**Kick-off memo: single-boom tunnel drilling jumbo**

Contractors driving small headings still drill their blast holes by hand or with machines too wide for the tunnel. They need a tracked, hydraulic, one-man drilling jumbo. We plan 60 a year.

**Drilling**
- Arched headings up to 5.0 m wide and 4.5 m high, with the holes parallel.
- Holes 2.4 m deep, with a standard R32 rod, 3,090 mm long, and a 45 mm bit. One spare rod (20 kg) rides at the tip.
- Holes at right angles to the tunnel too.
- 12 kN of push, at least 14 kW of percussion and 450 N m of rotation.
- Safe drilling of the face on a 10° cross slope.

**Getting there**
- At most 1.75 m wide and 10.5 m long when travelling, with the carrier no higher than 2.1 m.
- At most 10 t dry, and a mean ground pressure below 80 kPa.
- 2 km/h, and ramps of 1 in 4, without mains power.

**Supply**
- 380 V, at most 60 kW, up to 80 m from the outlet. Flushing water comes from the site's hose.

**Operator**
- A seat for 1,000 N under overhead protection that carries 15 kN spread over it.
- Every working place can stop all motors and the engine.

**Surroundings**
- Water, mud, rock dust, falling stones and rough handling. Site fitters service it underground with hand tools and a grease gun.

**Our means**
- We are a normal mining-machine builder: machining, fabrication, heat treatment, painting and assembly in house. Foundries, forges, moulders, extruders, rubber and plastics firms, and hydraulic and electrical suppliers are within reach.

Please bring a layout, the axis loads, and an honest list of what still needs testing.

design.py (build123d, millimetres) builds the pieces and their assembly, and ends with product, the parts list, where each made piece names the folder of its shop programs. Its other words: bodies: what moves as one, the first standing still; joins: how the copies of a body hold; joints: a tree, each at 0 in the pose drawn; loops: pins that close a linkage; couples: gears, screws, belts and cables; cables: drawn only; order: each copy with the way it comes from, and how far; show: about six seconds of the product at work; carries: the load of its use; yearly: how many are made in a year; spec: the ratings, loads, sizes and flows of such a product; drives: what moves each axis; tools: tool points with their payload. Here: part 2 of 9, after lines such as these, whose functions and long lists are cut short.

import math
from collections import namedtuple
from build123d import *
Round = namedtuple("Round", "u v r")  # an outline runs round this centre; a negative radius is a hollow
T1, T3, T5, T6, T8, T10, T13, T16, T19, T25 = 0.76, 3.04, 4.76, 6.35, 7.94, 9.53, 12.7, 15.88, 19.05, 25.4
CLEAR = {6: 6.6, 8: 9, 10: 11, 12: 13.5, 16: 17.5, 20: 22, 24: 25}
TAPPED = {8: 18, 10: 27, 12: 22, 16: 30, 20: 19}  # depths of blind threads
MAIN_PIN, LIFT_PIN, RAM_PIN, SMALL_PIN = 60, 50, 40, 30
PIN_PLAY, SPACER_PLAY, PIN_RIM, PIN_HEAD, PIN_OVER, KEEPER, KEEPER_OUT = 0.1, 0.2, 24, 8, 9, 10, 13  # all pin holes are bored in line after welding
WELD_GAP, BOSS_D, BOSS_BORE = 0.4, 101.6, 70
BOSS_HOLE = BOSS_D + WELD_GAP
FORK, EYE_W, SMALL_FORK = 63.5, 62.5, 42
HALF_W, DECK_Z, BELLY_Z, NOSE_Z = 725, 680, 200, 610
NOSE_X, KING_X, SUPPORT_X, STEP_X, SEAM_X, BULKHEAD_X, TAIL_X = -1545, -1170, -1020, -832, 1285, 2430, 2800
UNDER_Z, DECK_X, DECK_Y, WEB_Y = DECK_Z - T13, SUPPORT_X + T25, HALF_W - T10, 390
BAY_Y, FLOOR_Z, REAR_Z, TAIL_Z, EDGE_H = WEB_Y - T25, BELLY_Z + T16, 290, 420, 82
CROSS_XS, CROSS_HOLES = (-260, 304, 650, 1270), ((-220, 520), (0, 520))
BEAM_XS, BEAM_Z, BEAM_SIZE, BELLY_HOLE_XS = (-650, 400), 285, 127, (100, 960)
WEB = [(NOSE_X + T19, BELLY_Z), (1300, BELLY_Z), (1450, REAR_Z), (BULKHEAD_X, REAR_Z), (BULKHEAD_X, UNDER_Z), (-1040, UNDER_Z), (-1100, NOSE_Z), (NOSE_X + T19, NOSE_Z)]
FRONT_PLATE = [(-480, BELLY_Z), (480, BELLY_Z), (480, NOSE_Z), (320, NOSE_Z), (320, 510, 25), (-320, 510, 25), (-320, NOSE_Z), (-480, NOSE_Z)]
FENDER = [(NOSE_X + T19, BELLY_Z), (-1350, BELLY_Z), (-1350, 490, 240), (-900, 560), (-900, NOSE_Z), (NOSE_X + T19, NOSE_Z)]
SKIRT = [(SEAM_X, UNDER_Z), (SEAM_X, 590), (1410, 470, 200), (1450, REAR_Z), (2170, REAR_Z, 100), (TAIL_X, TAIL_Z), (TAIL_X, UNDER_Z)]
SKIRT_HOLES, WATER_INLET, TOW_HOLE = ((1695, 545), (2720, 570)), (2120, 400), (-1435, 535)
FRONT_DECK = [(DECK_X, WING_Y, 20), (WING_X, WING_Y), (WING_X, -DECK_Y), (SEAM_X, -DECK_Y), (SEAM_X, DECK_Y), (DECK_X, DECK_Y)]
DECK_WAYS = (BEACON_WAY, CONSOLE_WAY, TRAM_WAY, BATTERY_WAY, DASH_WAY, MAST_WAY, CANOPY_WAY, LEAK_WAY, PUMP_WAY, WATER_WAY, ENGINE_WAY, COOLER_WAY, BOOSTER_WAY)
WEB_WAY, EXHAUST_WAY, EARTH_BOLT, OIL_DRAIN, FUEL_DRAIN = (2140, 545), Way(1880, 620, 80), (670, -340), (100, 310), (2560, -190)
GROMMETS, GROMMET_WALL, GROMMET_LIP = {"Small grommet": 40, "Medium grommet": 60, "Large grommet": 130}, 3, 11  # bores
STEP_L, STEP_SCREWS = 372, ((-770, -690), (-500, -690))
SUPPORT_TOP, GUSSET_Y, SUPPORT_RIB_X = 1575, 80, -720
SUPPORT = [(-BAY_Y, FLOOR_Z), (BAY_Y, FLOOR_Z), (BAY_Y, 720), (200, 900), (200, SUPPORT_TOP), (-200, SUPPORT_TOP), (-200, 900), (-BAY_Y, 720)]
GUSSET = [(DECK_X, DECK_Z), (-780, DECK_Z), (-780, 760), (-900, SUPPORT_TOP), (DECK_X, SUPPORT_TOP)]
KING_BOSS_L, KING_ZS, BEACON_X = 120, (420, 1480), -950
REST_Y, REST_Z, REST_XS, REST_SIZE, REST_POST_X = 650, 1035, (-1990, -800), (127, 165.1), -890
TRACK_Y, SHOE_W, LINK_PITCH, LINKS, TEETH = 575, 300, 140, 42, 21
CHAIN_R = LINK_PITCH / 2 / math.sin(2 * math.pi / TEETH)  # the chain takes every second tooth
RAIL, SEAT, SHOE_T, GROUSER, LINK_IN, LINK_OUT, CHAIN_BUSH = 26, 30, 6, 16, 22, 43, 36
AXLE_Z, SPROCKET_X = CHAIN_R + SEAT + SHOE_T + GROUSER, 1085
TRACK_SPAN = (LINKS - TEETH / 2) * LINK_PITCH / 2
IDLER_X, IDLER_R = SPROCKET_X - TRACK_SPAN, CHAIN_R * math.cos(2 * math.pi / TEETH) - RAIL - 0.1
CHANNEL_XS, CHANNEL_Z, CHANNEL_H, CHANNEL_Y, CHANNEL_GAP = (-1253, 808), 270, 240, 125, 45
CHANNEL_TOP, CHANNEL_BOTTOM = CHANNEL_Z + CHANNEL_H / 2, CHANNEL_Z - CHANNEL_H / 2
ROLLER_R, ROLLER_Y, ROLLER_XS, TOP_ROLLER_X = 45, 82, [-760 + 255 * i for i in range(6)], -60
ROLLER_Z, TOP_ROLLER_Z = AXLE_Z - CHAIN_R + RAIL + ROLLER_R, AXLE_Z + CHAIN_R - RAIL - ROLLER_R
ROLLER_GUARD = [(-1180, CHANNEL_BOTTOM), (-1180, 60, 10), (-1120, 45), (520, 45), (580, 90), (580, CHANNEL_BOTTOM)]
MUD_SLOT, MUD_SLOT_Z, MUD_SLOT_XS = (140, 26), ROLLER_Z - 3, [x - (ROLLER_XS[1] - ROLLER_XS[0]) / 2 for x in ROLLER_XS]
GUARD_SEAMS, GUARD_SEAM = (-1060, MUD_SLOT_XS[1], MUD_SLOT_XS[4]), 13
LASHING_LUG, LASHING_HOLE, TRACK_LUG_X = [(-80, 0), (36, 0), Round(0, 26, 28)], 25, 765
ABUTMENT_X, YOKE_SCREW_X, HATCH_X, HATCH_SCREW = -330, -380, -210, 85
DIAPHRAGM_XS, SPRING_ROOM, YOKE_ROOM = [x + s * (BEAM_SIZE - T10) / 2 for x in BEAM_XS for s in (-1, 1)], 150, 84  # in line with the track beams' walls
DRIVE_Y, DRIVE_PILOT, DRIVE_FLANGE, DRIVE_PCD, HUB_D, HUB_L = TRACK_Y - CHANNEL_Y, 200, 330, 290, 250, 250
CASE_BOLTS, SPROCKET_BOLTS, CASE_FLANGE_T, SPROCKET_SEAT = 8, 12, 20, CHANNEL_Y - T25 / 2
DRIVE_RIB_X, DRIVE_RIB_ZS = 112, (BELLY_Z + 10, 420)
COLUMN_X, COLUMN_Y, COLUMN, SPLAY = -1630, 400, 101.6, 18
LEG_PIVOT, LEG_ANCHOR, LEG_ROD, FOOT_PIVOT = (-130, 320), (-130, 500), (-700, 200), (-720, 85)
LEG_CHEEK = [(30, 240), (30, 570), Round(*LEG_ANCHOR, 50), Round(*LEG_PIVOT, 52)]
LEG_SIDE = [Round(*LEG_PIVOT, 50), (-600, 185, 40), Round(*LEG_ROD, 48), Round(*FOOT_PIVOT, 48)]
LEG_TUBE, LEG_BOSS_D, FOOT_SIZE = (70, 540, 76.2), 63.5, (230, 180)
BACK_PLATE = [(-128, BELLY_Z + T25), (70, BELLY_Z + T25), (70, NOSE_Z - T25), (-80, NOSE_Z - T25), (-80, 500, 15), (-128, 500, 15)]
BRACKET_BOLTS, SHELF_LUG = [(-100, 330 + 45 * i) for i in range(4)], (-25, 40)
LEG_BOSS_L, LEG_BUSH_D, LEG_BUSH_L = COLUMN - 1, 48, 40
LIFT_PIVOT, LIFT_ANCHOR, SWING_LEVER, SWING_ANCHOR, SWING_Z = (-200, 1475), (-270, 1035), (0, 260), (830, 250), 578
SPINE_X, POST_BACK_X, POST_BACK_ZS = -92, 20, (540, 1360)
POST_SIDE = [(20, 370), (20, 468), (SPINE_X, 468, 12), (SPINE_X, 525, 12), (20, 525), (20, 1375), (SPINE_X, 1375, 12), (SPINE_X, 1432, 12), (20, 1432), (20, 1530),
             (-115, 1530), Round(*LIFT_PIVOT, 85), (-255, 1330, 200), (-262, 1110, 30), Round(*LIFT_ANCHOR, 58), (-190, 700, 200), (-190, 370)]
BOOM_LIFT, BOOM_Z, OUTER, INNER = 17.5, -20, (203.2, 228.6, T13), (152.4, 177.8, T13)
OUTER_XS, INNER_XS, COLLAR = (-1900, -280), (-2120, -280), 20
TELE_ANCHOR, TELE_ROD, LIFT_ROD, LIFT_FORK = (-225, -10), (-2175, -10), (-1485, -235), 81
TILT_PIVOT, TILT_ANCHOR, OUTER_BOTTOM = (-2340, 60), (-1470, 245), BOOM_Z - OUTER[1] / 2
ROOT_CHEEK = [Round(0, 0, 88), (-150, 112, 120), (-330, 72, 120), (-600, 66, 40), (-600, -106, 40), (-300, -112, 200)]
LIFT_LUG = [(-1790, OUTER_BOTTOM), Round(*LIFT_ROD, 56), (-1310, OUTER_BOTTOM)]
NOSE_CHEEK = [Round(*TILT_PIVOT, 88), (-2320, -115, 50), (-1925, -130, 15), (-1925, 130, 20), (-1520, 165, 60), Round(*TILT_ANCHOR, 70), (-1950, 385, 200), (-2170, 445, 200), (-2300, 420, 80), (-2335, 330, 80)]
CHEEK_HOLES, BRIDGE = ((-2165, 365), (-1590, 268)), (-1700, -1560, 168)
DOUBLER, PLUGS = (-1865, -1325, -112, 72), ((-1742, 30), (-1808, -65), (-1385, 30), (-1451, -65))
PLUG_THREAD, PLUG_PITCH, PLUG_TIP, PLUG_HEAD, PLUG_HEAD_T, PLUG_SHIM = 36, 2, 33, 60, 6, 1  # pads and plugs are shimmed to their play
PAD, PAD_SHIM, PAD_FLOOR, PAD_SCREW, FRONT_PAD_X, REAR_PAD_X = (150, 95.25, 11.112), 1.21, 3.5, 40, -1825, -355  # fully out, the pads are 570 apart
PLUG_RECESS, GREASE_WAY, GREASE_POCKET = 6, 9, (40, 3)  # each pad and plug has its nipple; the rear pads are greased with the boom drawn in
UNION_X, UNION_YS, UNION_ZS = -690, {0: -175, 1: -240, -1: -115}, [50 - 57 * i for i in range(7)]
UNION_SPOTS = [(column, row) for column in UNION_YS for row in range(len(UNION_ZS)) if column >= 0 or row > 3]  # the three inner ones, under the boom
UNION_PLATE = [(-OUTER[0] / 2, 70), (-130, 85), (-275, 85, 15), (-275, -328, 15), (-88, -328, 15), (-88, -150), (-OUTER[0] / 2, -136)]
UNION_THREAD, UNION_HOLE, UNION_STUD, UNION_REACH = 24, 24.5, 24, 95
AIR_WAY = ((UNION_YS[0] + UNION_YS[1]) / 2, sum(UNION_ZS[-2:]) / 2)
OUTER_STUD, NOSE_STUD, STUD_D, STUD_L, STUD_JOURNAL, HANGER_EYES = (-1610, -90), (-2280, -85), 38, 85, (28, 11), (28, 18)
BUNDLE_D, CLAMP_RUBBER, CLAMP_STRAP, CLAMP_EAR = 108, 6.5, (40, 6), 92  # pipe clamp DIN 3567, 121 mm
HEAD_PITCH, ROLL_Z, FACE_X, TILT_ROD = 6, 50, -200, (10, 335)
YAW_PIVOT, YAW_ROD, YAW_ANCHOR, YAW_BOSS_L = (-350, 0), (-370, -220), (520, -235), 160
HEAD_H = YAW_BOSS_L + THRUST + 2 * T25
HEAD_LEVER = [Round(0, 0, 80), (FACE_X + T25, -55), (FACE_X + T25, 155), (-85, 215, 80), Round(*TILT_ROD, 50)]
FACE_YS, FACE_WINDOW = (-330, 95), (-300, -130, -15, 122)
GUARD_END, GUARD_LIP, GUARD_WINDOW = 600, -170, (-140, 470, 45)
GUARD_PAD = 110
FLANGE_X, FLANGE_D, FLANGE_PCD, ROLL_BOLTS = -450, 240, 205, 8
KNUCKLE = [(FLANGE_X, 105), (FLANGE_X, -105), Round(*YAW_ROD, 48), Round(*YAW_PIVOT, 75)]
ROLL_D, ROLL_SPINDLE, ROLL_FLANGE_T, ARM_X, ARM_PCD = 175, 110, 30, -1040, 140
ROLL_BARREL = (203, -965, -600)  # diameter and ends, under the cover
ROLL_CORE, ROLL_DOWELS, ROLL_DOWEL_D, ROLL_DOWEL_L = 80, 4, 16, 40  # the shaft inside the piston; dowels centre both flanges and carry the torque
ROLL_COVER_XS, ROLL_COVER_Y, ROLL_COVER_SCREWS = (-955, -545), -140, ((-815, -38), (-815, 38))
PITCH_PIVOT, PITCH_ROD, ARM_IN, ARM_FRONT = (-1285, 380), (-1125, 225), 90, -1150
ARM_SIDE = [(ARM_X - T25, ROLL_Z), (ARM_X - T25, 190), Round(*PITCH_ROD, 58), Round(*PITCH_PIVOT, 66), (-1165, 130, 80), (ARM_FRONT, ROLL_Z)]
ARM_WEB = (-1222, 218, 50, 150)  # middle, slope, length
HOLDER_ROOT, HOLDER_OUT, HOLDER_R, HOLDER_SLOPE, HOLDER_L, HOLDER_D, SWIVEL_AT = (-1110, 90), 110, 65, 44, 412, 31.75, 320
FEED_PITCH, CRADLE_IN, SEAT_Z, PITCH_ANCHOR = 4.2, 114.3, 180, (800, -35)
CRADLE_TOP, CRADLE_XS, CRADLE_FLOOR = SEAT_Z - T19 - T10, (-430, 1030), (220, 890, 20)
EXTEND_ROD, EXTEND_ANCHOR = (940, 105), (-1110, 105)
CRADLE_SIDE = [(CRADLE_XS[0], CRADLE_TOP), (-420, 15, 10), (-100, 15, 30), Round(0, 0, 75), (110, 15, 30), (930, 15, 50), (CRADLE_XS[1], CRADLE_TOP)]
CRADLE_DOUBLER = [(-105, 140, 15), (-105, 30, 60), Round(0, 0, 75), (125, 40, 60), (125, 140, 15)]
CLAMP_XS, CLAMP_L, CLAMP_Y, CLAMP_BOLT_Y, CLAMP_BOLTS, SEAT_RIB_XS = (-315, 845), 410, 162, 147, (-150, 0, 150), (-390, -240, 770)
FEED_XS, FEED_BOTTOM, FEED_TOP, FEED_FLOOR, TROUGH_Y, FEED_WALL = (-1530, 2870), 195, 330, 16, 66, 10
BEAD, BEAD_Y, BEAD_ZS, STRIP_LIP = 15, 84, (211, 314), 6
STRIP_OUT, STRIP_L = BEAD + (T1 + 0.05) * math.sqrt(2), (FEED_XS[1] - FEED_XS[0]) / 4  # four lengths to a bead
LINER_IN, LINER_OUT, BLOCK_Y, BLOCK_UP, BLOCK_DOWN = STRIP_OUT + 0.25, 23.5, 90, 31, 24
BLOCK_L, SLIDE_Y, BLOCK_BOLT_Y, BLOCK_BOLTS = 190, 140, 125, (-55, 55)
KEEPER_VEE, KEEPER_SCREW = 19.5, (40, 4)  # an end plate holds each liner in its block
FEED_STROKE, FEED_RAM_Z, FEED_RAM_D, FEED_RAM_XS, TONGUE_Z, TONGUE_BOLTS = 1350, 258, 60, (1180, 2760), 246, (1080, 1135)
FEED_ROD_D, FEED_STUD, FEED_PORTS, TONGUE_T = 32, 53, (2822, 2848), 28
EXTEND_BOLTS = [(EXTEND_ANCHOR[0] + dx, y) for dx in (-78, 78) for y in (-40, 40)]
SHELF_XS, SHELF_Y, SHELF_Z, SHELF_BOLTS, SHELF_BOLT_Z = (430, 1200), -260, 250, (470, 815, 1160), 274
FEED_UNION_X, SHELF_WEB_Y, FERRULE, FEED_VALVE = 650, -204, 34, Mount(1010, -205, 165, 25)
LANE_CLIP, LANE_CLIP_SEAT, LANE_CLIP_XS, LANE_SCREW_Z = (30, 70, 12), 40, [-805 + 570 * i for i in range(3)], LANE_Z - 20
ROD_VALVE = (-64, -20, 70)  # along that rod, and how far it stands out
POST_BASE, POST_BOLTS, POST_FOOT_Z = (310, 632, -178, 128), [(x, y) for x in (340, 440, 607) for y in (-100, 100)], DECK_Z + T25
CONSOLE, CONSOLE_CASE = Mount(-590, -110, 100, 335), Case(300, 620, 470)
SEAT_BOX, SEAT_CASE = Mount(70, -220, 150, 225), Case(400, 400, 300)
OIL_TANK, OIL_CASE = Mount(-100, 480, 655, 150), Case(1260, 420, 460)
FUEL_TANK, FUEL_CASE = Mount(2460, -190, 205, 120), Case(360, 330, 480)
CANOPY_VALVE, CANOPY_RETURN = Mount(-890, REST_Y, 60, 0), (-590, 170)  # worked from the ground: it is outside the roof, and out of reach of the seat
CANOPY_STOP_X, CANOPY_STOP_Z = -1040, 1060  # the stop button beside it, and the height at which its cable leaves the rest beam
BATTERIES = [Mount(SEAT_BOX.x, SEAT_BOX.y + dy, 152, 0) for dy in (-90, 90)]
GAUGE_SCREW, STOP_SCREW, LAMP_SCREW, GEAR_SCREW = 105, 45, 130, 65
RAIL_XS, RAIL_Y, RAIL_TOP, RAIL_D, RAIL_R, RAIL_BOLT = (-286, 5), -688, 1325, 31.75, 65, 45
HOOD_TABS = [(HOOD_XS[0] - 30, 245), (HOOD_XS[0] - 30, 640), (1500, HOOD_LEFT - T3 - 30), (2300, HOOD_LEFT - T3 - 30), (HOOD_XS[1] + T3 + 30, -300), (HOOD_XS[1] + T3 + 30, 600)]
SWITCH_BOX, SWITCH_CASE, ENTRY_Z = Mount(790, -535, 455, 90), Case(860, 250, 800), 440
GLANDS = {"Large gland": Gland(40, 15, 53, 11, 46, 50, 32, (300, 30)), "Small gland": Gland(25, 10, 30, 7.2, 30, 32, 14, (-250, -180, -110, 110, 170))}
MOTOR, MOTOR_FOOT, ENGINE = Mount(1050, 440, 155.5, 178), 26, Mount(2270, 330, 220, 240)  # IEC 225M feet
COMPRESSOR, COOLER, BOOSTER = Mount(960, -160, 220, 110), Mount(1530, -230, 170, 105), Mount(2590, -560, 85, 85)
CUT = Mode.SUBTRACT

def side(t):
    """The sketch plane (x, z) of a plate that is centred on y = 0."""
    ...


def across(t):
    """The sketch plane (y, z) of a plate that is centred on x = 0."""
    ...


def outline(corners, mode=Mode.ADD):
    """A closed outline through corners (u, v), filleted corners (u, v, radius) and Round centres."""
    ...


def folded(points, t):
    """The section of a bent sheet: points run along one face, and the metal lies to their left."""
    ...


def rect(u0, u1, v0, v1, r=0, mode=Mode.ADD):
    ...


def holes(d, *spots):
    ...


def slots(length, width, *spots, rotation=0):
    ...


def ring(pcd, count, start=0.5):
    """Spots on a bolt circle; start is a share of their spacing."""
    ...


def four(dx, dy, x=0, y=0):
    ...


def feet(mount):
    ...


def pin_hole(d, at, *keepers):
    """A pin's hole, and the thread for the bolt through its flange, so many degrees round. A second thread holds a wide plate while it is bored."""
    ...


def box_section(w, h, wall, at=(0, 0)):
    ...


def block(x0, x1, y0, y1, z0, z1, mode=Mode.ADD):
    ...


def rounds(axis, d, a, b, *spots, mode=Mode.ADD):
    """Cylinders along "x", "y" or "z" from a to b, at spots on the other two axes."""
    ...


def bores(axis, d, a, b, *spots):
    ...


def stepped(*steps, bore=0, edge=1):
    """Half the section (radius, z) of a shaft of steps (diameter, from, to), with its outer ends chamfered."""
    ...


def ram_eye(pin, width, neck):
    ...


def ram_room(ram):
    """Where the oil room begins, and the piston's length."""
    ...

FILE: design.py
def make_ram_rod(ram):
    start, piston = ram_room(ram)
    with BuildPart() as rod:
        rounds("x", ram.bore - 0.1, start - ram.closed, start + piston - ram.closed)
        rounds("x", ram.rod, start - ram.closed, -0.7 * ram.pin)
        ram_eye(ram.pin, ram.eye_w, -ram.pin)
        if ram.ports is None:  # the load-holding valve
            block(*ROD_VALVE[:2], -20, 20, -ROD_VALVE[2], 0)
    return rod.part


# ---- Frame


def make_frame_web():
    with BuildPart() as web:
        with BuildSketch(side(T25)):
            outline(WEB)
            with Locations(*((x, BEAM_Z) for x in BEAM_XS)):
                RectangleRounded(BEAM_SIZE + WELD_GAP, BEAM_SIZE + WELD_GAP, 2 * T10, mode=CUT)
            holes(90, (SPROCKET_X, AXLE_Z + 15), WEB_WAY)  # for hoses
            holes(45, TOW_HOLE)
        extrude(amount=T25)
    return web.part


def make_front_plate():
    with BuildPart() as plate:
        with BuildSketch(across(T19)):
            outline(FRONT_PLATE)
            holes(16, *((s * (COLUMN_Y + y), z) for s in (-1, 1) for y, z in BRACKET_BOLTS))
        extrude(amount=T19)
    return plate.part


def make_fender():
    with BuildPart() as fender:
        with BuildSketch(side(T6)):
            outline(FENDER)
            holes(45, TOW_HOLE)
        extrude(amount=T6)
    return fender.part


def make_tow_pad():
    with BuildPart() as pad:
        with BuildSketch(side(T19)):
            rect(-70, 70, -65, 60, 20)
            holes(45, (0, 0))
        extrude(amount=T19)
    return pad.part


def make_cross_plate():
    with BuildPart() as plate:
        with BuildSketch(across(T13)):
            rect(-BAY_Y, BAY_Y, FLOOR_Z, UNDER_Z)
            holes(170, *CROSS_HOLES)
        extrude(amount=T13)
    return plate.part


def make_belly_plate():
    with BuildPart() as plate:
        with BuildSketch():
            rect(SUPPORT_X, SEAM_X, -BAY_Y, BAY_Y)
            rect(-540, -280, 20, 335, 30, CUT)  # reaches the swing cylinder's pin
            holes(260, *((x, 0) for x in BELLY_HOLE_XS))
        extrude(amount=T16)
    return plate.part


def make_track_beam():
    with BuildPart() as beam:
        with BuildSketch(side(2 * DRIVE_Y)):
            box_section(BEAM_SIZE, BEAM_SIZE, T10)
        extrude(amount=2 * DRIVE_Y)
    return beam.part


def make_boom_support():
    with BuildPart() as plate:
        with BuildSketch(across(T25)):
            outline(SUPPORT)
            rect(110, 335, 505, 655, 25, CUT)  # the swing cylinder passes here
            rect(-330, -150, 480, 640, 40, CUT)
        extrude(amount=T25)
    return plate.part


def make_support_gusset():
    with BuildPart() as gusset:
        with BuildSketch(side(T19)):
            outline(GUSSET)
            holes(90, (-915, 860))
        extrude(amount=T19)
    return gusset.part


def make_support_rib():
    with BuildPart() as rib:  # carries a gusset on through the deck
        with BuildSketch(side(T19)):
            rect(DECK_X, SUPPORT_RIB_X, FLOOR_Z, UNDER_Z)
        extrude(amount=T19)
    return rib.part


def make_support_cap():
    with BuildPart() as cap:
        with BuildSketch():
            rect(SUPPORT_X + 5, -890, -190, 190, 15)
            holes(12, (BEACON_X, 0))
        extrude(amount=T13)
    return cap.part


def make_king_lug():
    with BuildPart() as lug:
        with BuildSketch():
            outline([Round(0, 0, 80), (SUPPORT_X - KING_X, -140), (SUPPORT_X - KING_X, 140)])
            pin_hole(MAIN_PIN, (0, 0), 180)
        extrude(amount=T25)
    return lug.part


def make_swing_anchor_lug():
    root = CROSS_XS[0] - T13 / 2 - KING_X - SWING_ANCHOR[0]
    with BuildPart() as lug:
        with BuildSketch():
            outline([Round(0, 0, 50), (root, -75), (root, 75)])
            pin_hole(RAM_PIN, (0, 0), 90)
        extrude(amount=T19)
    return lug.part


def deck_bolts():
    mounts = (CONSOLE, SEAT_BOX, OIL_TANK, FUEL_TANK, *BATTERIES, SWITCH_BOX, ENGINE, COMPRESSOR, COOLER, BOOSTER)
    return [p for mount in mounts for p in feet(mount)] + HOOD_TABS + [(x - RAIL_BOLT, RAIL_Y) for x in RAIL_XS]


def make_front_deck():
    with BuildPart() as deck:
        with BuildSketch():
            outline(FRONT_DECK)
            holes(12, *(p for p in deck_bolts() if p[0] < SEAM_X))
            holes(CLEAR[16], *feet(MOTOR))
            holes(CLEAR[20], *POST_BOLTS)
            holes(8, *STEP_SCREWS, EARTH_BOLT)
            holes(60, OIL_DRAIN)
            for x, y, d in (hole for hole in DECK_WAYS if hole.x < SEAM_X):
                holes(d + 2 * GROMMET_WALL, (x, y))
        extrude(amount=T13)
    return deck.part


def make_rear_deck():
    with BuildPart() as deck:
        with BuildSketch():
            rect(SEAM_X, TAIL_X, -HALF_W, HALF_W)
            holes(12, *(p for p in deck_bolts() if p[0] > SEAM_X))
            holes(60, FUEL_DRAIN)
            holes(EXHAUST_WAY.d, EXHAUST_WAY[:2])
            for x, y, d in (hole for hole in DECK_WAYS if hole.x > SEAM_X):
                holes(d + 2 * GROMMET_WALL, (x, y))
        extrude(amount=T13)
    return deck.part


def make_grommet(d, t, lip=GROMMET_LIP):
    with BuildPart() as grommet:
        with BuildSketch(Plane.XZ):
            stepped((d + 2 * lip, -GROMMET_WALL, 0), (d + 2 * GROMMET_WALL, 0, t), (d + 2 * lip, t, t + GROMMET_WALL), bore=d)
        revolve(axis=Axis.Z)
    return grommet.part


def make_deck_edge():
    with BuildPart() as strip:
        with BuildSketch(side(T10)):
            rect(STEP_X, SEAM_X, DECK_Z - EDGE_H, DECK_Z)
        extrude(amount=T10)
    return strip.part


def make_step_plate():
    with BuildPart() as step:
        with BuildSketch(across(STEP_L)):
            folded([(-640, DECK_Z + T3), (-HALF_W - 7, DECK_Z + T3), (-HALF_W - 7, DECK_Z - EDGE_H)], T3)
        extrude(amount=STEP_L)
        middle = (STEP_SCREWS[0][0] + STEP_SCREWS[1][0]) / 2
        bores("z", CLEAR[8], DECK_Z, DECK_Z + T3, *((x - middle, y) for x, y in STEP_SCREWS))
    return step.part


def make_skirt():
    with BuildPart() as skirt:
        with BuildSketch(side(T10)):
            outline(SKIRT)
            holes(110, *SKIRT_HOLES)
            holes(UNION_HOLE, WATER_INLET)
        extrude(amount=T10)
    return skirt.part


def make_rear_bulkhead():
    with BuildPart() as plate:
        with BuildSketch(across(T13)):
            rect(-DECK_Y, DECK_Y, 350, UNDER_Z)
            holes(170, *CROSS_HOLES)
        extrude(amount=T13)
    return plate.part


def make_tail_plate():
    with BuildPart() as plate:
        with BuildSketch(across(T25)):
            rect(-DECK_Y, DECK_Y, TAIL_Z, UNDER_Z)
            slots(160, 60, (-450, 540), (450, 540))  # lashing slots
        extrude(amount=T25)
    return plate.part


def make_rest_beam():
    with BuildPart() as beam:
        with BuildSketch(Plane.YZ):
            box_section(*REST_SIZE, T6)
        extrude(amount=REST_XS[1] - REST_XS[0])
        bores("z", 8, 0, REST_SIZE[1], *four(CANOPY_VALVE.dx, 0, CANOPY_VALVE.x - REST_XS[0]))
        stop = CANOPY_STOP_X - REST_XS[0]
        bores("z", 6, 0, REST_SIZE[1], *four(STOP_SCREW, 0, stop))
        bores("z", 22, 0, REST_SIZE[1], (stop, 0))
        bores("y", GLANDS["Small gland"].thread, -REST_SIZE[0], 0, (stop, CANOPY_STOP_Z - REST_Z))
    return beam.part


def make_rest_cap():
    with BuildPart() as cap:
        with BuildSketch(across(T6)):
            RectangleRounded(*REST_SIZE, 2 * T6)
        extrude(amount=T6)
    return cap.part


def make_rest_post():
    with BuildPart() as post:
        with BuildSketch():
            box_section(COLUMN, COLUMN, T10)
        extrude(amount=REST_Z - REST_SIZE[1] / 2 - DECK_Z)
        bores("x", 6, 0, COLUMN, (0, 150))  # vent
    return post.part


# ---- Tracks


def make_track_channel():
    length, high = CHANNEL_XS[1] - CHANNEL_XS[0], CHANNEL_H / 2
    with BuildPart() as channel:
        with BuildSketch(Plane.YZ.offset(CHANNEL_XS[0])):
            folded([(CHANNEL_GAP, -high), (CHANNEL_Y, -high), (CHANNEL_Y, high), (CHANNEL_GAP, high)], T8)
        extrude(amount=length)
        bores("y", 70, CHANNEL_Y - T8, CHANNEL_Y, (HATCH_X, 0))  # reaches the tensioner's grease valve
        bores("y", 8, CHANNEL_Y - T8, CHANNEL_Y, *four(HATCH_SCREW, 0, HATCH_X))
    return channel.part


def make_track_top_plate():
    with BuildPart() as plate:
        with BuildSketch():
            rect(-860, CHANNEL_XS[1] - 20, -70, 70, 10)
            holes(CLEAR[12], (YOKE_SCREW_X, 0))
        extrude(amount=T10)
    return plate.part


def make_track_end_plate():
    with BuildPart() as plate:
        with BuildSketch(across(T10)):
            RectangleRounded(2 * CHANNEL_Y - 4, CHANNEL_H - 4, 26)
        extrude(amount=T10)
    return plate.part


def make_spring_abutment():
    with BuildPart() as plate:
        with BuildSketch(across(T19)):
            RectangleRounded(2 * (CHANNEL_Y - T8), CHANNEL_H - 2 * T8, 26)
            holes(40, (0, 0))
        extrude(amount=T19)
    return plate.part


def make_track_diaphragm():
    with BuildPart() as plate:  # carries a track beam's wall on through both channels; the idler's spring passes it
        with BuildSketch(across(T19)):
            RectangleRounded(2 * (CHANNEL_Y - T8), CHANNEL_H - 2 * T8, 26)
            holes(SPRING_ROOM, (0, 0))
            rect(-YOKE_ROOM / 2, YOKE_ROOM / 2, 0, CHANNEL_H, mode=CUT)
        extrude(amount=T19)
    return plate.part


def make_roller_guard():
    with BuildPart() as guard:
        with BuildSketch(side(T13)):
            outline(ROLLER_GUARD)
            holes(CLEAR[16], *((x, ROLLER_Z) for x in ROLLER_XS))
            slots(*MUD_SLOT, *((x, MUD_SLOT_Z) for x in MUD_SLOT_XS))
            slots(2 * MUD_SLOT_Z, GUARD_SEAM, *((x, 0) for x in GUARD_SEAMS), rotation=90)
        extrude(amount=T13)
    return guard.part


def make_lashing_lug():
    with BuildPart() as lug:
        with BuildSketch(side(T13)):
            outline(LASHING_LUG)
            holes(LASHING_HOLE, LASHING_LUG[-1][:2])
        extrude(amount=T13)
    return lug.part


def make_top_roller_lug():
    with BuildPart() as lug:
        with BuildSketch(side(T13)):
            outline([(-65, CHANNEL_TOP), (65, CHANNEL_TOP), Round(0, TOP_ROLLER_Z, 40)])
            holes(CLEAR[16], (0, TOP_ROLLER_Z))
        extrude(amount=T13)
    return lug.part


def make_drive_plate():
    with BuildPart() as plate:
        with BuildSketch(side(T19)):
            outline([Round(0, 0, 185), (-500, 70, 15), (-500, -110, 15)])
            holes(DRIVE_PILOT + 1, (0, 0))
            holes(16, *ring(DRIVE_PCD, CASE_BOLTS))
        extrude(amount=T19)
    return plate.part


def make_drive_rib():
    with BuildPart() as rib:  # two of them box the drive plate to the frame's web
        with BuildSketch(across(T19)):
            rect(WEB_Y, DRIVE_Y - T19, *DRIVE_RIB_ZS)
        extrude(amount=T19)
    return rib.part


def make_tensioner_hatch():
    with BuildPart() as hatch:
        with BuildSketch():
            outline([Round(-HATCH_SCREW - 15, 0, 22), Round(0, -60, 22), Round(HATCH_SCREW + 15, 0, 22), Round(0, 60, 22)])
            holes(CLEAR[8], *four(HATCH_SCREW, 0))
        extrude(amount=T6)
    return hatch.part


def make_sprocket():
    corners = []
    for i in range(TEETH):
        seat, *tips = (Vector(r, 0).rotate(Axis.Z, (i + share) * 360 / TEETH) for r, share in ((CHAIN_R, 0), (CHAIN_R + 10, 0.42), (CHAIN_R + 10, 0.58)))
        corners += [Round(seat.X, seat.Y, -CHAIN_BUSH / 2 - 0.2), *((p.X, p.Y) for p in tips)]
    with BuildPart() as sprocket:
        with BuildSketch():
            outline(corners)
            holes(HUB_D + 0.5, (0, 0))
            holes(CLEAR[16], *ring(DRIVE_PCD, SPROCKET_BOLTS))
        extrude(amount=T25)
    return sprocket.part


def make_travel_motor():
    with BuildPart() as case:
        with BuildSketch(Plane.XZ):
            stepped((DRIVE_PILOT, -50, 0), (DRIVE_FLANGE, 0, CASE_FLANGE_T), (230, CASE_FLANGE_T, 88), (160, 88, 200), edge=3)
        revolve(axis=Axis.Z)
        bores("z", CLEAR[16], 0, CASE_FLANGE_T, *ring(DRIVE_PCD, CASE_BOLTS))
    return case.part


def make_travel_hub():
    with BuildPart() as hub:
        with BuildSketch(Plane.XZ):
            outline([(0, 88.2), (DRIVE_FLANGE / 2, 88.2), (DRIVE_FLANGE / 2, SPROCKET_SEAT), (HUB_D / 2, SPROCKET_SEAT), (HUB_D / 2, HUB_L - 6, 12), (100, HUB_L - 6), (96, HUB_L), (0, HUB_L)])
        revolve(axis=Axis.Z)
        bores("z", 160.2, 88, 200.2)
        bores("z", 16, 88, SPROCKET_SEAT, *ring(DRIVE_PCD, SPROCKET_BOLTS))
        rounds("z", 22, HUB_L, HUB_L + 3, (0, 0), (65, 0))  # oil plugs
    return hub.part


def make_idler():
    with BuildPart() as wheel:
        with BuildSketch(Plane.XZ):
            half = [(25.1, 44.7), (55, 44.7), (70, 14), (IDLER_R - 35, 14), (IDLER_R - 20, 41), (IDLER_R, 41), (IDLER_R, 20), (IDLER_R + 6, 18)]
            outline(half + [(r, -z) for r, z in reversed(half)])
        revolve(axis=Axis.Z)
    return wheel.part


def make_idler_yoke():
    end, low, high, middle = ABUTMENT_X - IDLER_X, CHANNEL_BOTTOM + T8 + 0.3 - AXLE_Z, CHANNEL_TOP - T8 - 0.3 - AXLE_Z, CHANNEL_Z - AXLE_Z
    with BuildPart() as yoke:
        rounds("y", 50, -60, 60)
        for s in (-1, 1):
            block(-70, 70, s * 45, s * 92, low, high)
            block(70, 240, s * 45, s * 70, -45, 45)
        block(240, 290, -70, 70, -80, 70)
        rounds("x", 70, 290, end - 100, (0, middle))  # grease cylinder
        for i in range(9):  # recoil spring
            rounds("x", 130, 290 + 45 * i, 318 + 45 * i, (0, middle))
        block(end - 110, end, -40, 40, -80, CHANNEL_TOP - AXLE_Z)
        bores("z", 12, CHANNEL_TOP - AXLE_Z - 30, CHANNEL_TOP - AXLE_Z, (YOKE_SCREW_X - IDLER_X, 0))
    return yoke.part


def make_track_roller():
    with BuildPart() as roller:
        with BuildSketch(Plane.XZ):
            stepped((44, -ROLLER_Y, -LINK_OUT), (2 * ROLLER_R, -LINK_OUT, -19), (2 * ROLLER_R + 12, -19, 19), (2 * ROLLER_R, 19, LINK_OUT), (44, LINK_OUT, ROLLER_Y))
        revolve(axis=Axis.Z)
        for s in (-1, 1):
            bores("z", 16, s * (ROLLER_Y - 30), s * ROLLER_Y)
    return roller.part


def chain_pins():
    """The chain's pins round the sprocket (at the origin) and the idler."""
    turn, run, pins = TEETH / 4, TRACK_SPAN / LINK_PITCH, []
    for i in range(LINKS):
        half, along = divmod(i + turn / 2, LINKS / 2)
        if along < turn:
            spot = Vector(TRACK_SPAN / 2, 0) + Vector(CHAIN_R, 0).rotate(Axis.Z, 180 * along / turn - 90)
        else:
            spot = Vector(TRACK_SPAN * (0.5 - (along - turn) / run), CHAIN_R)
        pins.append(spot.rotate(Axis.Z, 180 * half) - Vector(TRACK_SPAN / 2, 0))
    return pins


def make_track():
    pins = chain_pins()
    links = [Location((a + b) / 2, math.degrees(math.atan2(b.Y - a.Y, b.X - a.X)) + 180) for a, b in zip(pins, pins[1:] + pins[:1])]
    face, tip = SEAT + SHOE_T, SEAT + SHOE_T + GROUSER
    with BuildSketch() as shoe:
        outline([(-66, SEAT), (66, SEAT), (66, face), *(p for x in (48, 0, -48) for p in ((x + 9, face), (x + 5, tip), (x - 5, tip), (x - 9, face))), (-66, face)])
    with BuildSketch() as link:
        outline([Round(-LINK_PITCH / 2, 0, RAIL), Round(LINK_PITCH / 2, 0, RAIL), (50, SEAT + 1), (-50, SEAT + 1)])
        slots(50, 20, (0, 6))
    with BuildPart() as track:
        with BuildSketch(Plane.XZ.offset(LINK_IN), Plane.XZ.offset(-LINK_OUT)):
            with Locations(*links):
                add(link.sketch)
        extrude(amount=LINK_OUT - LINK_IN)
        with BuildSketch(side(SHOE_W)):
            with Locations(*links):
                add(shoe.sketch)
        extrude(amount=SHOE_W)
        rounds("y", CHAIN_BUSH, -LINK_OUT - 3, LINK_OUT + 3, *((p.X, p.Y) for p in pins))
    return track.part


# ---- Outriggers


def make_leg_shelf():
    with BuildPart() as shelf:
        with BuildSketch():
            outline([Round(0, 0, 80), (NOSE_X - COLUMN_X, -80), (NOSE_X - COLUMN_X, 80)])
            holes(30, (0, 0))
        extrude(amount=T25)
    return shelf.part


def make_leg_back_plate():
    with BuildPart() as plate:
        with BuildSketch(across(T13)):
            outline(BACK_PLATE)
            holes(CLEAR[16], *BRACKET_BOLTS)
        extrude(amount=T13)
    return plate.part


def make_leg_column():
    with BuildPart() as column:
        with BuildSketch(Plane.XY.offset(BELLY_Z + T25)):
            box_section(COLUMN, COLUMN, T10)
        extrude(amount=NOSE_Z - BELLY_Z - 2 * T25)
    return column.part


def make_leg_cheek():
    with BuildPart() as cheek:
        with BuildSketch(side(T13)):
            outline(LEG_CHEEK)
            pin_hole(RAM_PIN, LEG_PIVOT, 90)
            pin_hole(RAM_PIN, LEG_ANCHOR, 270)
        extrude(amount=T13)
    return cheek.part


def make_leg_side():
    with BuildPart() as plate:
        with BuildSketch(side(T13)):
            outline(LEG_SIDE)
            holes(LEG_BOSS_D + WELD_GAP, LEG_PIVOT)
            pin_hole(RAM_PIN, LEG_ROD, 0)
            pin_hole(RAM_PIN, FOOT_PIVOT, 0)
        extrude(amount=T13)
    return plate.part


def make_leg_tube():
    start, end, high = LEG_TUBE
    with BuildPart() as tube:
        with BuildSketch(Plane.YZ.offset(start)):
            box_section(FORK, high, T6)
        extrude(amount=end - start)
    return tube.part


def make_leg_boss():
    with BuildPart() as boss:
        with BuildSketch(Plane.XZ):
            stepped((LEG_BOSS_D, -LEG_BOSS_L / 2, LEG_BOSS_L / 2), bore=LEG_BUSH_D)
        revolve(axis=Axis.Z)
    return boss.part


def make_leg_bush():
    with BuildPart() as bush:
        with BuildSketch(Plane.XZ):
            stepped((LEG_BUSH_D + 0.06, -LEG_BUSH_L, 0), bore=RAM_PIN + 0.06, edge=0.8)  # closes in to the pin's size
        revolve(axis=Axis.Z)
    return bush.part


def make_foot_plate():
    with BuildPart() as foot:
        with BuildSketch():
            RectangleRounded(*FOOT_SIZE, 25)
        extrude(amount=T19)
    return foot.part


def make_foot_lug():
    with BuildPart() as lug:
        with BuildSketch(side(T13)):
            outline([(-70, T19), (70, T19), Round(0, FOOT_PIVOT[1], 38)])
            holes(RAM_PIN, (0, FOOT_PIVOT[1]))
        extrude(amount=T13)
    return lug.part


# ---- Swing post and boom


def make_post_side():
    with BuildPart() as plate:
        with BuildSketch(side(T25)):
            outline(POST_SIDE)
            holes(BOSS_HOLE, LIFT_PIVOT)
            pin_hole(LIFT_PIN, LIFT_ANCHOR, 0, 180)
        extrude(amount=T25)
    return plate.part


def make_post_spine():
    with BuildPart() as spine:
        with BuildSketch(across(T19)):
            rect(-BOSS_D / 2, BOSS_D / 2, 380, 1520)
        extrude(amount=T19)
    return spine.part


def make_post_back():
    with BuildPart() as back:  # closes the post's box between the king lugs
        with BuildSketch(across(T19)):
            rect(-BOSS_D / 2, BOSS_D / 2, *POST_BACK_ZS)
        extrude(amount=T19)
    return back.part


def make_swing_lever():
    with BuildPart() as lever:
        with BuildSketch():
            outline([(-170, BOSS_D / 2 + T25), (15, BOSS_D / 2 + T25), Round(*SWING_LEVER, 50)])
            pin_hole(RAM_PIN, SWING_LEVER, 270)
        extrude(amount=T19)
    return lever.part


def make_outer_tube():
    with BuildPart() as tube:
        with BuildSketch(Plane.YZ.offset(OUTER_XS[0])):
            box_section(*OUTER, (0, BOOM_Z))
        extrude(amount=OUTER_XS[1] - OUTER_XS[0])
        bores("y", PLUG_THREAD + 2, -OUTER[0], OUTER[0], *PLUGS)
        bores("z", CLEAR[8], -OUTER[1], OUTER[1], *four(PAD_SCREW, 0, FRONT_PAD_X))
        bores("z", 10, -OUTER[1], OUTER[1], (FRONT_PAD_X, 0), (REAR_PAD_X, 0))
    return tube.part


def make_root_cheek():
    with BuildPart() as cheek:
        with BuildSketch(side(T19)):
            outline(ROOT_CHEEK)
            pin_hole(MAIN_PIN, (0, 0), 90)
            pin_hole(LIFT_PIN, TELE_ANCHOR, 180)
        extrude(amount=T19)
    return cheek.part


def make_boom_collar():
    with BuildPart() as collar:
        with BuildSketch(across(T19)):
            RectangleRounded(OUTER[0] + 2 * COLLAR, OUTER[1] + 2 * COLLAR, 30)
            RectangleRounded(OUTER[0] + WELD_GAP, OUTER[1] + WELD_GAP, 2 * OUTER[2], mode=CUT)
        extrude(amount=T19)
    return collar.part


def make_boom_doubler():
    with BuildPart() as doubler:
        with BuildSketch(side(T16)):
            rect(*DOUBLER, 30)
            holes(PLUG_THREAD, *PLUGS)
            holes(70, (-1640, -15))  # plug weld
        extrude(amount=T16)
    return doubler.part


def make_wear_plug():
    tip = (OUTER[0] - INNER[0]) / 2 + T16 + PLUG_SHIM - 0.15
    with BuildPart() as plug:
        with BuildSketch(Plane.XZ):
            stepped((PLUG_TIP, -tip, -T16 - 2), (PLUG_THREAD, -T16 - 2, -4), (PLUG_TIP, -4, 0), (PLUG_HEAD, 0, PLUG_HEAD_T))
        revolve(axis=Axis.Z)
        bores("z", 22, -PLUG_RECESS, PLUG_HEAD_T)
        bores("z", 10, -PLUG_RECESS - 12, 0)
        bores("z", GREASE_WAY, -tip, 0)
        bores("z", 6, 0, PLUG_HEAD_T, *ring(48, 2))  # for a pin spanner
    return plug.part


def make_lift_lug():
    with BuildPart() as lug:
        with BuildSketch(side(T19)):
            outline(LIFT_LUG)
            pin_hole(LIFT_PIN, LIFT_ROD, 90)
        extrude(amount=T19)
    return lug.part


def make_union_plate():
    with BuildPart() as plate:
        with BuildSketch(across(T10)):
            outline(UNION_PLATE)
            holes(UNION_HOLE, *((UNION_YS[column], UNION_ZS[row]) for column, row in UNION_SPOTS))
            holes(20, AIR_WAY)
        extrude(amount=T10)
    return plate.part


def make_hanger_stud():
    d, length = STUD_JOURNAL
    with BuildPart() as stud:
        with BuildSketch(Plane.XZ):
            stepped((STUD_D, 0, STUD_L), (d, STUD_L, STUD_L + length))
        revolve(axis=Axis.Z)
        bores("z", 10, STUD_L + length - TAPPED[10], STUD_L + length)
    return stud.part


def make_hanger_washer():
    with BuildPart() as washer:
        with BuildSketch():
            Circle(STUD_D / 2 + 2)
            holes(CLEAR[10], (0, 0))
        extrude(amount=T5)
    return washer.part


def make_hanger(length):
    """Swings on its stud, so that the loops on its two sides share their slack."""
    with BuildPart() as hanger:
        with BuildSketch(side(T10)):
            outline([Round(0, 0, HANGER_EYES[0]), Round(0, -length, HANGER_EYES[1])])
            holes(STUD_JOURNAL[0] + 0.3, (0, 0))
            holes(CLEAR[12], (0, -length))
        extrude(amount=T10)
    return hanger.part


def make_hose_clamp():
    """One half. The hanger lies between the upper ears, and the lower bolt draws the halves shut."""
    (wide, t), bore = CLAMP_STRAP, BUNDLE_D + 2 * CLAMP_RUBBER
    with BuildPart() as half:
        with BuildSketch(across(wide)):
            Circle(bore / 2 + t)
            rect(0, T10 / 2 + t, -CLAMP_EAR - 18, CLAMP_EAR + 18)
            holes(bore, (0, 0))
            rect(-bore, T10 / 2, -bore, bore, mode=CUT)
        extrude(amount=wide)
        bores("y", CLEAR[12], 0, T10 + t, *four(0, CLAMP_EAR))
    return half.part


def make_clamp_rubber():
    inside, seat, edge = BUNDLE_D / 2, BUNDLE_D / 2 + CLAMP_RUBBER, CLAMP_STRAP[0] / 2
    with BuildPart() as rubber:
        with BuildSketch():
            half = [(edge, seat), (edge, seat + 5), (edge + 6, seat + 5), (edge + 6, inside, 10)]
            outline(half + [(-x, *rest) for x, *rest in reversed(half)])
        revolve(axis=Axis.X)
    return rubber.part


def make_inner_tube():
    with BuildPart() as tube:
        with BuildSketch(Plane.YZ.offset(INNER_XS[0])):
            box_section(*INNER, (0, BOOM_Z))
        extrude(amount=INNER_XS[1] - INNER_XS[0])
        bores("z", 8, -INNER[1], INNER[1], *four(PAD_SCREW, 0, REAR_PAD_X))
    return tube.part


def make_front_pad():
    with BuildPart() as pad:
        block(-PAD[0] / 2, PAD[0] / 2, -PAD[1] / 2, PAD[1] / 2, 0, PAD[2])
        bores("z", 8, 0, PAD[2], *four(PAD_SCREW, 0))
        bores("z", GREASE_WAY, 0, PAD[2])
        bores("z", GREASE_POCKET[0], PAD[2] - GREASE_POCKET[1], PAD[2])
    return pad.part


def make_rear_pad():
    with BuildPart() as pad:
        block(-PAD[0] / 2, PAD[0] / 2, -PAD[1] / 2, PAD[1] / 2, 0, PAD[2])
        bores("z", CLEAR[8], 0, PAD[2], *four(PAD_SCREW, 0))
        bores("z", 15, PAD_FLOOR, PAD[2], *four(PAD_SCREW, 0))
        bores("z", GREASE_POCKET[0], PAD[2] - GREASE_POCKET[1], PAD[2])
    return pad.part


def make_pad_shim():
    with BuildPart() as shim:
        with BuildSketch():
            RectangleRounded(*PAD[:2], 3)
            holes(CLEAR[8], *four(PAD_SCREW, 0))
            holes(GREASE_WAY, (0, 0))
        extrude(amount=PAD_SHIM)
    return shim.part


def make_nose_cheek():
    with BuildPart() as cheek:
        with BuildSketch(side(T19)):
            outline(NOSE_CHEEK)
            pin_hole(MAIN_PIN, TILT_PIVOT, 90)
            pin_hole(RAM_PIN, TILT_ANCHOR, 180)
            pin_hole(LIFT_PIN, TELE_ROD, 180)
            holes(46, *CHEEK_HOLES)
        extrude(amount=T19)
    return cheek.part


def make_nose_bridge():
    with BuildPart() as bridge:
        with BuildSketch():
            rect(*BRIDGE[:2], -INNER[0] / 2, INNER[0] / 2)
        extrude(amount=T10)
    return bridge.part

def make_eye_pad():
    with BuildPart() as pad:  # bears the telescope rod's pin close to its eye
        with BuildSketch():
            Circle(0.9 * LIFT_PIN)
            holes(LIFT_PIN, (0, 0))
        extrude(amount=T16)
    return pad.part


# ---- Head, roll unit and arm


def make_head_lever():
    with BuildPart() as lever:
        with BuildSketch(side(T19)):
            outline(HEAD_LEVER)
            holes(BOSS_HOLE, (0, 0))
            pin_hole(RAM_PIN, TILT_ROD, 270, 90)
        extrude(amount=T19)
    return lever.part


def make_head_face():
    with BuildPart() as face:
        with BuildSketch(across(T25)):
            top, bottom = ROLL_Z + HEAD_H / 2, ROLL_Z - HEAD_H / 2
            outline([(FACE_YS[0], bottom, 28), (FACE_YS[1], bottom), (FACE_YS[1], top), (FACE_YS[0], top, 28)])
            rect(*FACE_WINDOW, 15, CUT)
        extrude(amount=T25)
    return face.part


def make_head_lug():
    with BuildPart() as lug:
        with BuildSketch():
            outline([Round(*YAW_PIVOT, 78), (FACE_X, FACE_YS[0] + 30), (FACE_X, FACE_YS[1])])
            pin_hole(MAIN_PIN, YAW_PIVOT, 0)
        extrude(amount=T25)
    return lug.part


def make_cylinder_guard():
    top, bottom = ROLL_Z + HEAD_H / 2, ROLL_Z - HEAD_H / 2
    with BuildPart() as guard:
        with BuildSketch(Plane.YZ.offset(FACE_X + T25)):
            folded([(GUARD_LIP, top), (FACE_YS[0], top), (FACE_YS[0], bottom), (GUARD_LIP, bottom)], T8)
        extrude(amount=GUARD_END - FACE_X - T25)
        with BuildSketch(Plane.XZ.offset(-FACE_YS[0] - T8)):
            rect(*GUARD_WINDOW[:2], ROLL_Z - GUARD_WINDOW[2], ROLL_Z + GUARD_WINDOW[2], 15)
        extrude(amount=T8, mode=CUT)
        bores("z", RAM_PIN, bottom, top, YAW_ANCHOR)
        bores("z", CLEAR[KEEPER], top - T8, top, (YAW_ANCHOR[0] - RAM_PIN / 2 - KEEPER_OUT, YAW_ANCHOR[1]))
    return guard.part


def make_guard_pad():
    with BuildPart() as pad:  # carries the head swing cylinder's pin inside the guard
        with BuildSketch():
            RectangleRounded(GUARD_PAD, GUARD_PAD, 12)
            pin_hole(RAM_PIN, (0, 0), 180)
        extrude(amount=T19)
    return pad.part


def make_knuckle_plate():
    with BuildPart() as plate:
        with BuildSketch():
            outline(KNUCKLE)
            holes(BOSS_HOLE, YAW_PIVOT)
            pin_hole(RAM_PIN, YAW_ROD, 90)
        extrude(amount=T19)
    return plate.part


def make_knuckle_flange():
    with BuildPart() as flange:
        with BuildSketch(across(T25)):
            Circle(FLANGE_D / 2)
            holes(16, *ring(FLANGE_PCD, ROLL_BOLTS))
            holes(ROLL_DOWEL_D, *ring(FLANGE_PCD, ROLL_DOWELS, 0))
        extrude(amount=T25)
    return flange.part


def make_roll_shaft():
    face = FLANGE_X - T25
    with BuildPart() as shaft:
        rounds("x", FLANGE_D, face - ROLL_FLANGE_T, face)
        rounds("x", ROLL_SPINDLE, ROLL_BARREL[2], face)
        rounds("x", ROLL_CORE, ARM_X + 40, face)
        bores("x", ROLL_DOWEL_D + 0.02, face - ROLL_DOWEL_L / 2 - 2, face, *ring(FLANGE_PCD, ROLL_DOWELS, 0))
        bores("x", CLEAR[16], face - ROLL_FLANGE_T, face, *ring(FLANGE_PCD, ROLL_BOLTS))
    return shaft.part


def make_roll_housing():
    with BuildPart() as housing:
        rounds("x", ROLL_D, ARM_X, FLANGE_X - T25 - ROLL_FLANGE_T - 0.2)
        rounds("x", *ROLL_BARREL)
        block(-885, -745, ROLL_COVER_Y + T5, -60, -55, 55)  # counterbalance valve
        bores("x", ROLL_SPINDLE + 0.2, ROLL_BARREL[2] - 0.2, FLANGE_X)
        bores("x", ROLL_CORE + 0.2, ARM_X + 39.8, FLANGE_X)
        bores("x", ROLL_DOWEL_D + 0.02, ARM_X, ARM_X + ROLL_DOWEL_L / 2 + 2, *ring(ARM_PCD, ROLL_DOWELS, 0))
        bores("x", 16, ARM_X, ARM_X + 32, *ring(ARM_PCD, ROLL_BOLTS))
        bores("y", 10, ROLL_COVER_Y, ROLL_COVER_Y + 30, *ROLL_COVER_SCREWS)
    return housing.part


def make_roll_cover():
    with BuildPart() as cover:
        with BuildSketch(Plane.YZ.offset(ROLL_COVER_XS[0])):
            folded([(-75, 112), (ROLL_COVER_Y, 78), (ROLL_COVER_Y, -78), (-75, -112)], T5)
        extrude(amount=ROLL_COVER_XS[1] - ROLL_COVER_XS[0])
        bores("y", CLEAR[10], ROLL_COVER_Y, ROLL_COVER_Y + T5, *ROLL_COVER_SCREWS)
    return cover.part


def make_arm_face():
    with BuildPart() as face:
        with BuildSketch(across(T25)):
            outline([Round(0, 0, ARM_IN + T16), (ARM_IN + T16, 100), (-ARM_IN - T16, 100)])
            holes(CLEAR[16], *ring(ARM_PCD, ROLL_BOLTS))
            holes(ROLL_DOWEL_D, *ring(ARM_PCD, ROLL_DOWELS, 0))
        extrude(amount=T25)
    return face.part


def make_arm_side():
    with BuildPart() as plate:
        with BuildSketch(side(T16)):
            outline(ARM_SIDE)
            holes(BOSS_HOLE, PITCH_PIVOT)
            pin_hole(RAM_PIN, PITCH_ROD, 270, 90)
        extrude(amount=T16)
    return plate.part


def make_arm_saddle():
    with BuildPart() as saddle:
        with BuildSketch(Plane.YZ.offset(ARM_FRONT)):
            Circle(ARM_IN + T16)
            Circle(ARM_IN + T16 - T10, mode=CUT)
            rect(-2 * ARM_IN, 2 * ARM_IN, 0, 2 * ARM_IN, mode=CUT)
        extrude(amount=ARM_X - T25 - ARM_FRONT)
    return saddle.part


def make_arm_web():
    with BuildPart() as web:
        with BuildSketch(Plane.XY.offset(-T13 / 2)):
            Rectangle(ARM_WEB[3], 2 * ARM_IN)
        extrude(amount=T13)
    return web.part


def make_hose_holder():
    """Leaves the arm along -y and turns toward -x."""
    with BuildPart() as holder:
        with BuildLine():
            FilletPolyline((0, 0), (0, -HOLDER_OUT), (-HOLDER_L, -HOLDER_OUT), radius=HOLDER_R)
        with BuildSketch(Plane.XZ):
            Circle(HOLDER_D / 2)
        sweep()
    return holder.part


def make_holder_collar():
    with BuildPart() as collar:
        with BuildSketch(Plane.XZ):
            stepped((95, -42, 42), bore=HOLDER_D + 0.25, edge=14)
        revolve(axis=Axis.Z)
    return collar.part


# ---- Cradle


def make_cradle_side():
    with BuildPart() as plate:
        with BuildSketch(side(T13)):
            outline(CRADLE_SIDE)
            pin_hole(MAIN_PIN, (0, 0), 0)
            pin_hole(RAM_PIN, EXTEND_ROD, 180)
        extrude(amount=T13)
    return plate.part


def make_cradle_doubler():
    with BuildPart() as plate:
        with BuildSketch(side(T13)):
            outline(CRADLE_DOUBLER)
            pin_hole(MAIN_PIN, (0, 0), 0)
            slots(100, 22, (10, 108))  # plug weld
        extrude(amount=T13)
    return plate.part


def make_cradle_top():
    with BuildPart() as plate:
        with BuildSketch():
            rect(*CRADLE_XS, -CRADLE_IN - T13, CRADLE_IN + T13)
        extrude(amount=T10)
    return plate.part


def make_cradle_floor():
    with BuildPart() as plate:
        with BuildSketch():
            rect(*CRADLE_FLOOR[:2], -CRADLE_IN, CRADLE_IN)
            slots(260, 100, (450, 0))
        extrude(amount=T19)
    return plate.part


def make_pitch_lug():
    with BuildPart() as lug:
        with BuildSketch(side(T19)):
            outline([(715, CRADLE_FLOOR[2]), Round(*PITCH_ANCHOR, 46), (875, CRADLE_FLOOR[2])])
            pin_hole(RAM_PIN, PITCH_ANCHOR, 0)
        extrude(amount=T19)
    return lug.part


def make_clamp_seat():
    with BuildPart() as seat:
        with BuildSketch():
            RectangleRounded(CLAMP_L + 8, 2 * CLAMP_Y + 8, 8)
            holes(CLEAR[12], *((x, s * CLAMP_BOLT_Y) for x in CLAMP_BOLTS for s in (-1, 1)))
        extrude(amount=T19)
    return seat.part


def make_seat_rib():
    with BuildPart() as rib:
        with BuildSketch(across(T10)):
            outline([(CRADLE_IN + T13, 30), (CRADLE_IN + T13 + 10, 30), (CLAMP_Y, SEAT_Z - T19), (CRADLE_IN + T13, SEAT_Z - T19)])
        extrude(amount=T10)
    return rib.part


def vee(apex):
    """The three corners of a V about a bead's middle, cut off at the slide blocks' inner face."""
    inner = BLOCK_Y - BEAD_Y
    return [(inner, apex - inner), (apex, 0), (inner, inner - apex)]


def block_section(outer, apex=LINER_OUT):
    return [(BLOCK_Y - BEAD_Y, -BLOCK_DOWN), (outer - BEAD_Y - 6, -BLOCK_DOWN), (outer - BEAD_Y, 6 - BLOCK_DOWN), (outer - BEAD_Y, BLOCK_UP), (BLOCK_Y - BEAD_Y, BLOCK_UP), *vee(apex)]


def liner_section():
    return vee(LINER_OUT) + vee(LINER_IN)[::-1]


def keeper_holes(length):
    for s in (-1, 1):
        bores("x", 8, s * length / 2, s * (length / 2 - TAPPED[8]), KEEPER_SCREW)


def make_beam_clamp():
    with BuildPart() as clamp:
        with BuildSketch(across(CLAMP_L)):
            outline(block_section(CLAMP_Y))
        extrude(amount=CLAMP_L)
        bores("z", 12, -BLOCK_DOWN, BLOCK_UP, *((x, CLAMP_BOLT_Y - BEAD_Y) for x in CLAMP_BOLTS))
        keeper_holes(CLAMP_L)
    return clamp.part


def make_slide_block():
    with BuildPart() as slide:
        with BuildSketch(across(BLOCK_L)):
            outline(block_section(SLIDE_Y))
        extrude(amount=BLOCK_L)
        bores("z", 12, -BLOCK_DOWN, BLOCK_UP, *((x, BLOCK_BOLT_Y - BEAD_Y) for x in BLOCK_BOLTS))
        keeper_holes(BLOCK_L)
    return slide.part


def make_liner(length):
    with BuildPart() as liner:
        with BuildSketch(across(length)):
            outline(liner_section())
        extrude(amount=length)
    return liner.part


def make_liner_keeper():
    with BuildPart() as keeper:
        with BuildSketch(across(T3)):
            outline(block_section(SLIDE_Y, KEEPER_VEE))
            holes(CLEAR[8], KEEPER_SCREW)
        extrude(amount=T3)
    return keeper.part


# ---- Feed


def feed_section():
    """An open trough with a square bead, set on edge, at each corner."""
    wall, neck = TROUGH_Y + FEED_WALL, BEAD - (BEAD_Y - TROUGH_Y - FEED_WALL)
    bead = [(wall - BEAD_Y, -neck), (-1, 1 - BEAD), (1, 1 - BEAD), (BEAD - 1, -1), (BEAD - 1, 1), (1, BEAD - 1), (-1, BEAD - 1), (wall - BEAD_Y, neck)]
    half = [(wall, FEED_BOTTOM), *((BEAD_Y + u, z + v) for z in BEAD_ZS for u, v in bead), (wall, FEED_TOP), (TROUGH_Y, FEED_TOP), (TROUGH_Y, FEED_BOTTOM + FEED_FLOOR + 6), (TROUGH_Y - 6, FEED_BOTTOM + FEED_FLOOR)]
    return half + [(-y, z) for y, z in reversed(half)]


def bead_spots():
    return [(s * BEAD_Y, z) for s in (-1, 1) for z in BEAD_ZS]


def make_feed_beam():
    with BuildPart() as beam:
        with BuildSketch(Plane.YZ.offset(FEED_XS[0])):
            outline(feed_section())
        extrude(amount=FEED_XS[1] - FEED_XS[0])
        for x, way in zip(FEED_XS, (1, -1)):
            bores("x", 10, x, x + way * 28, *bead_spots())
        bores("z", 12, FEED_BOTTOM, FEED_BOTTOM + FEED_FLOOR, *EXTEND_BOLTS)
        bores("y", 8, -TROUGH_Y - FEED_WALL, -TROUGH_Y, *((x, SHELF_BOLT_Z) for x in SHELF_BOLTS))
        bores("y", 6, -TROUGH_Y - FEED_WALL, -TROUGH_Y, *((x, LANE_SCREW_Z) for x in LANE_CLIP_XS))
        bores("y", 18, -TROUGH_Y - FEED_WALL, -TROUGH_Y, *((x, FEED_RAM_Z) for x in FEED_PORTS))
    return beam.part


def make_wear_strip():
    lip = STRIP_LIP / math.sqrt(2)
    with BuildPart() as strip:
        with BuildSketch(Plane.YZ):
            folded([(-lip, lip - STRIP_OUT), (0, -STRIP_OUT), (STRIP_OUT, 0), (0, STRIP_OUT), (-lip, STRIP_OUT - lip)], T1)
        extrude(amount=STRIP_L)
    return strip.part


def make_extension_foot():
    with BuildPart() as foot:
        with BuildSketch():
            rect(EXTEND_ANCHOR[0] - 100, EXTEND_ANCHOR[0] + 100, -62, 62, 12)
            holes(CLEAR[12], *EXTEND_BOLTS)
        extrude(amount=T16)
    return foot.part


def make_extension_lug():
    with BuildPart() as lug:
        with BuildSketch(side(T13)):
            outline([(EXTEND_ANCHOR[0] - 55, FEED_BOTTOM - T16), Round(*EXTEND_ANCHOR, 46), (EXTEND_ANCHOR[0] + 55, FEED_BOTTOM - T16)])
            pin_hole(RAM_PIN, EXTEND_ANCHOR, 90)
        extrude(amount=T13)
    return lug.part


def make_shelf_foot():
    with BuildPart() as foot:
        with BuildSketch(side(T10)):
            rect(*SHELF_XS, SHELF_Z - 8, SHELF_BOLT_Z + 14)
            holes(CLEAR[8], *((x, SHELF_BOLT_Z) for x in SHELF_BOLTS))
        extrude(amount=T10)
    return foot.part


def make_hose_shelf():
    with BuildPart() as shelf:
        with BuildSketch():
            rect(*SHELF_XS, SHELF_Y, -TROUGH_Y - FEED_WALL - T10)
            holes(8, *feet(FEED_VALVE))
        extrude(amount=T10)
    return shelf.part
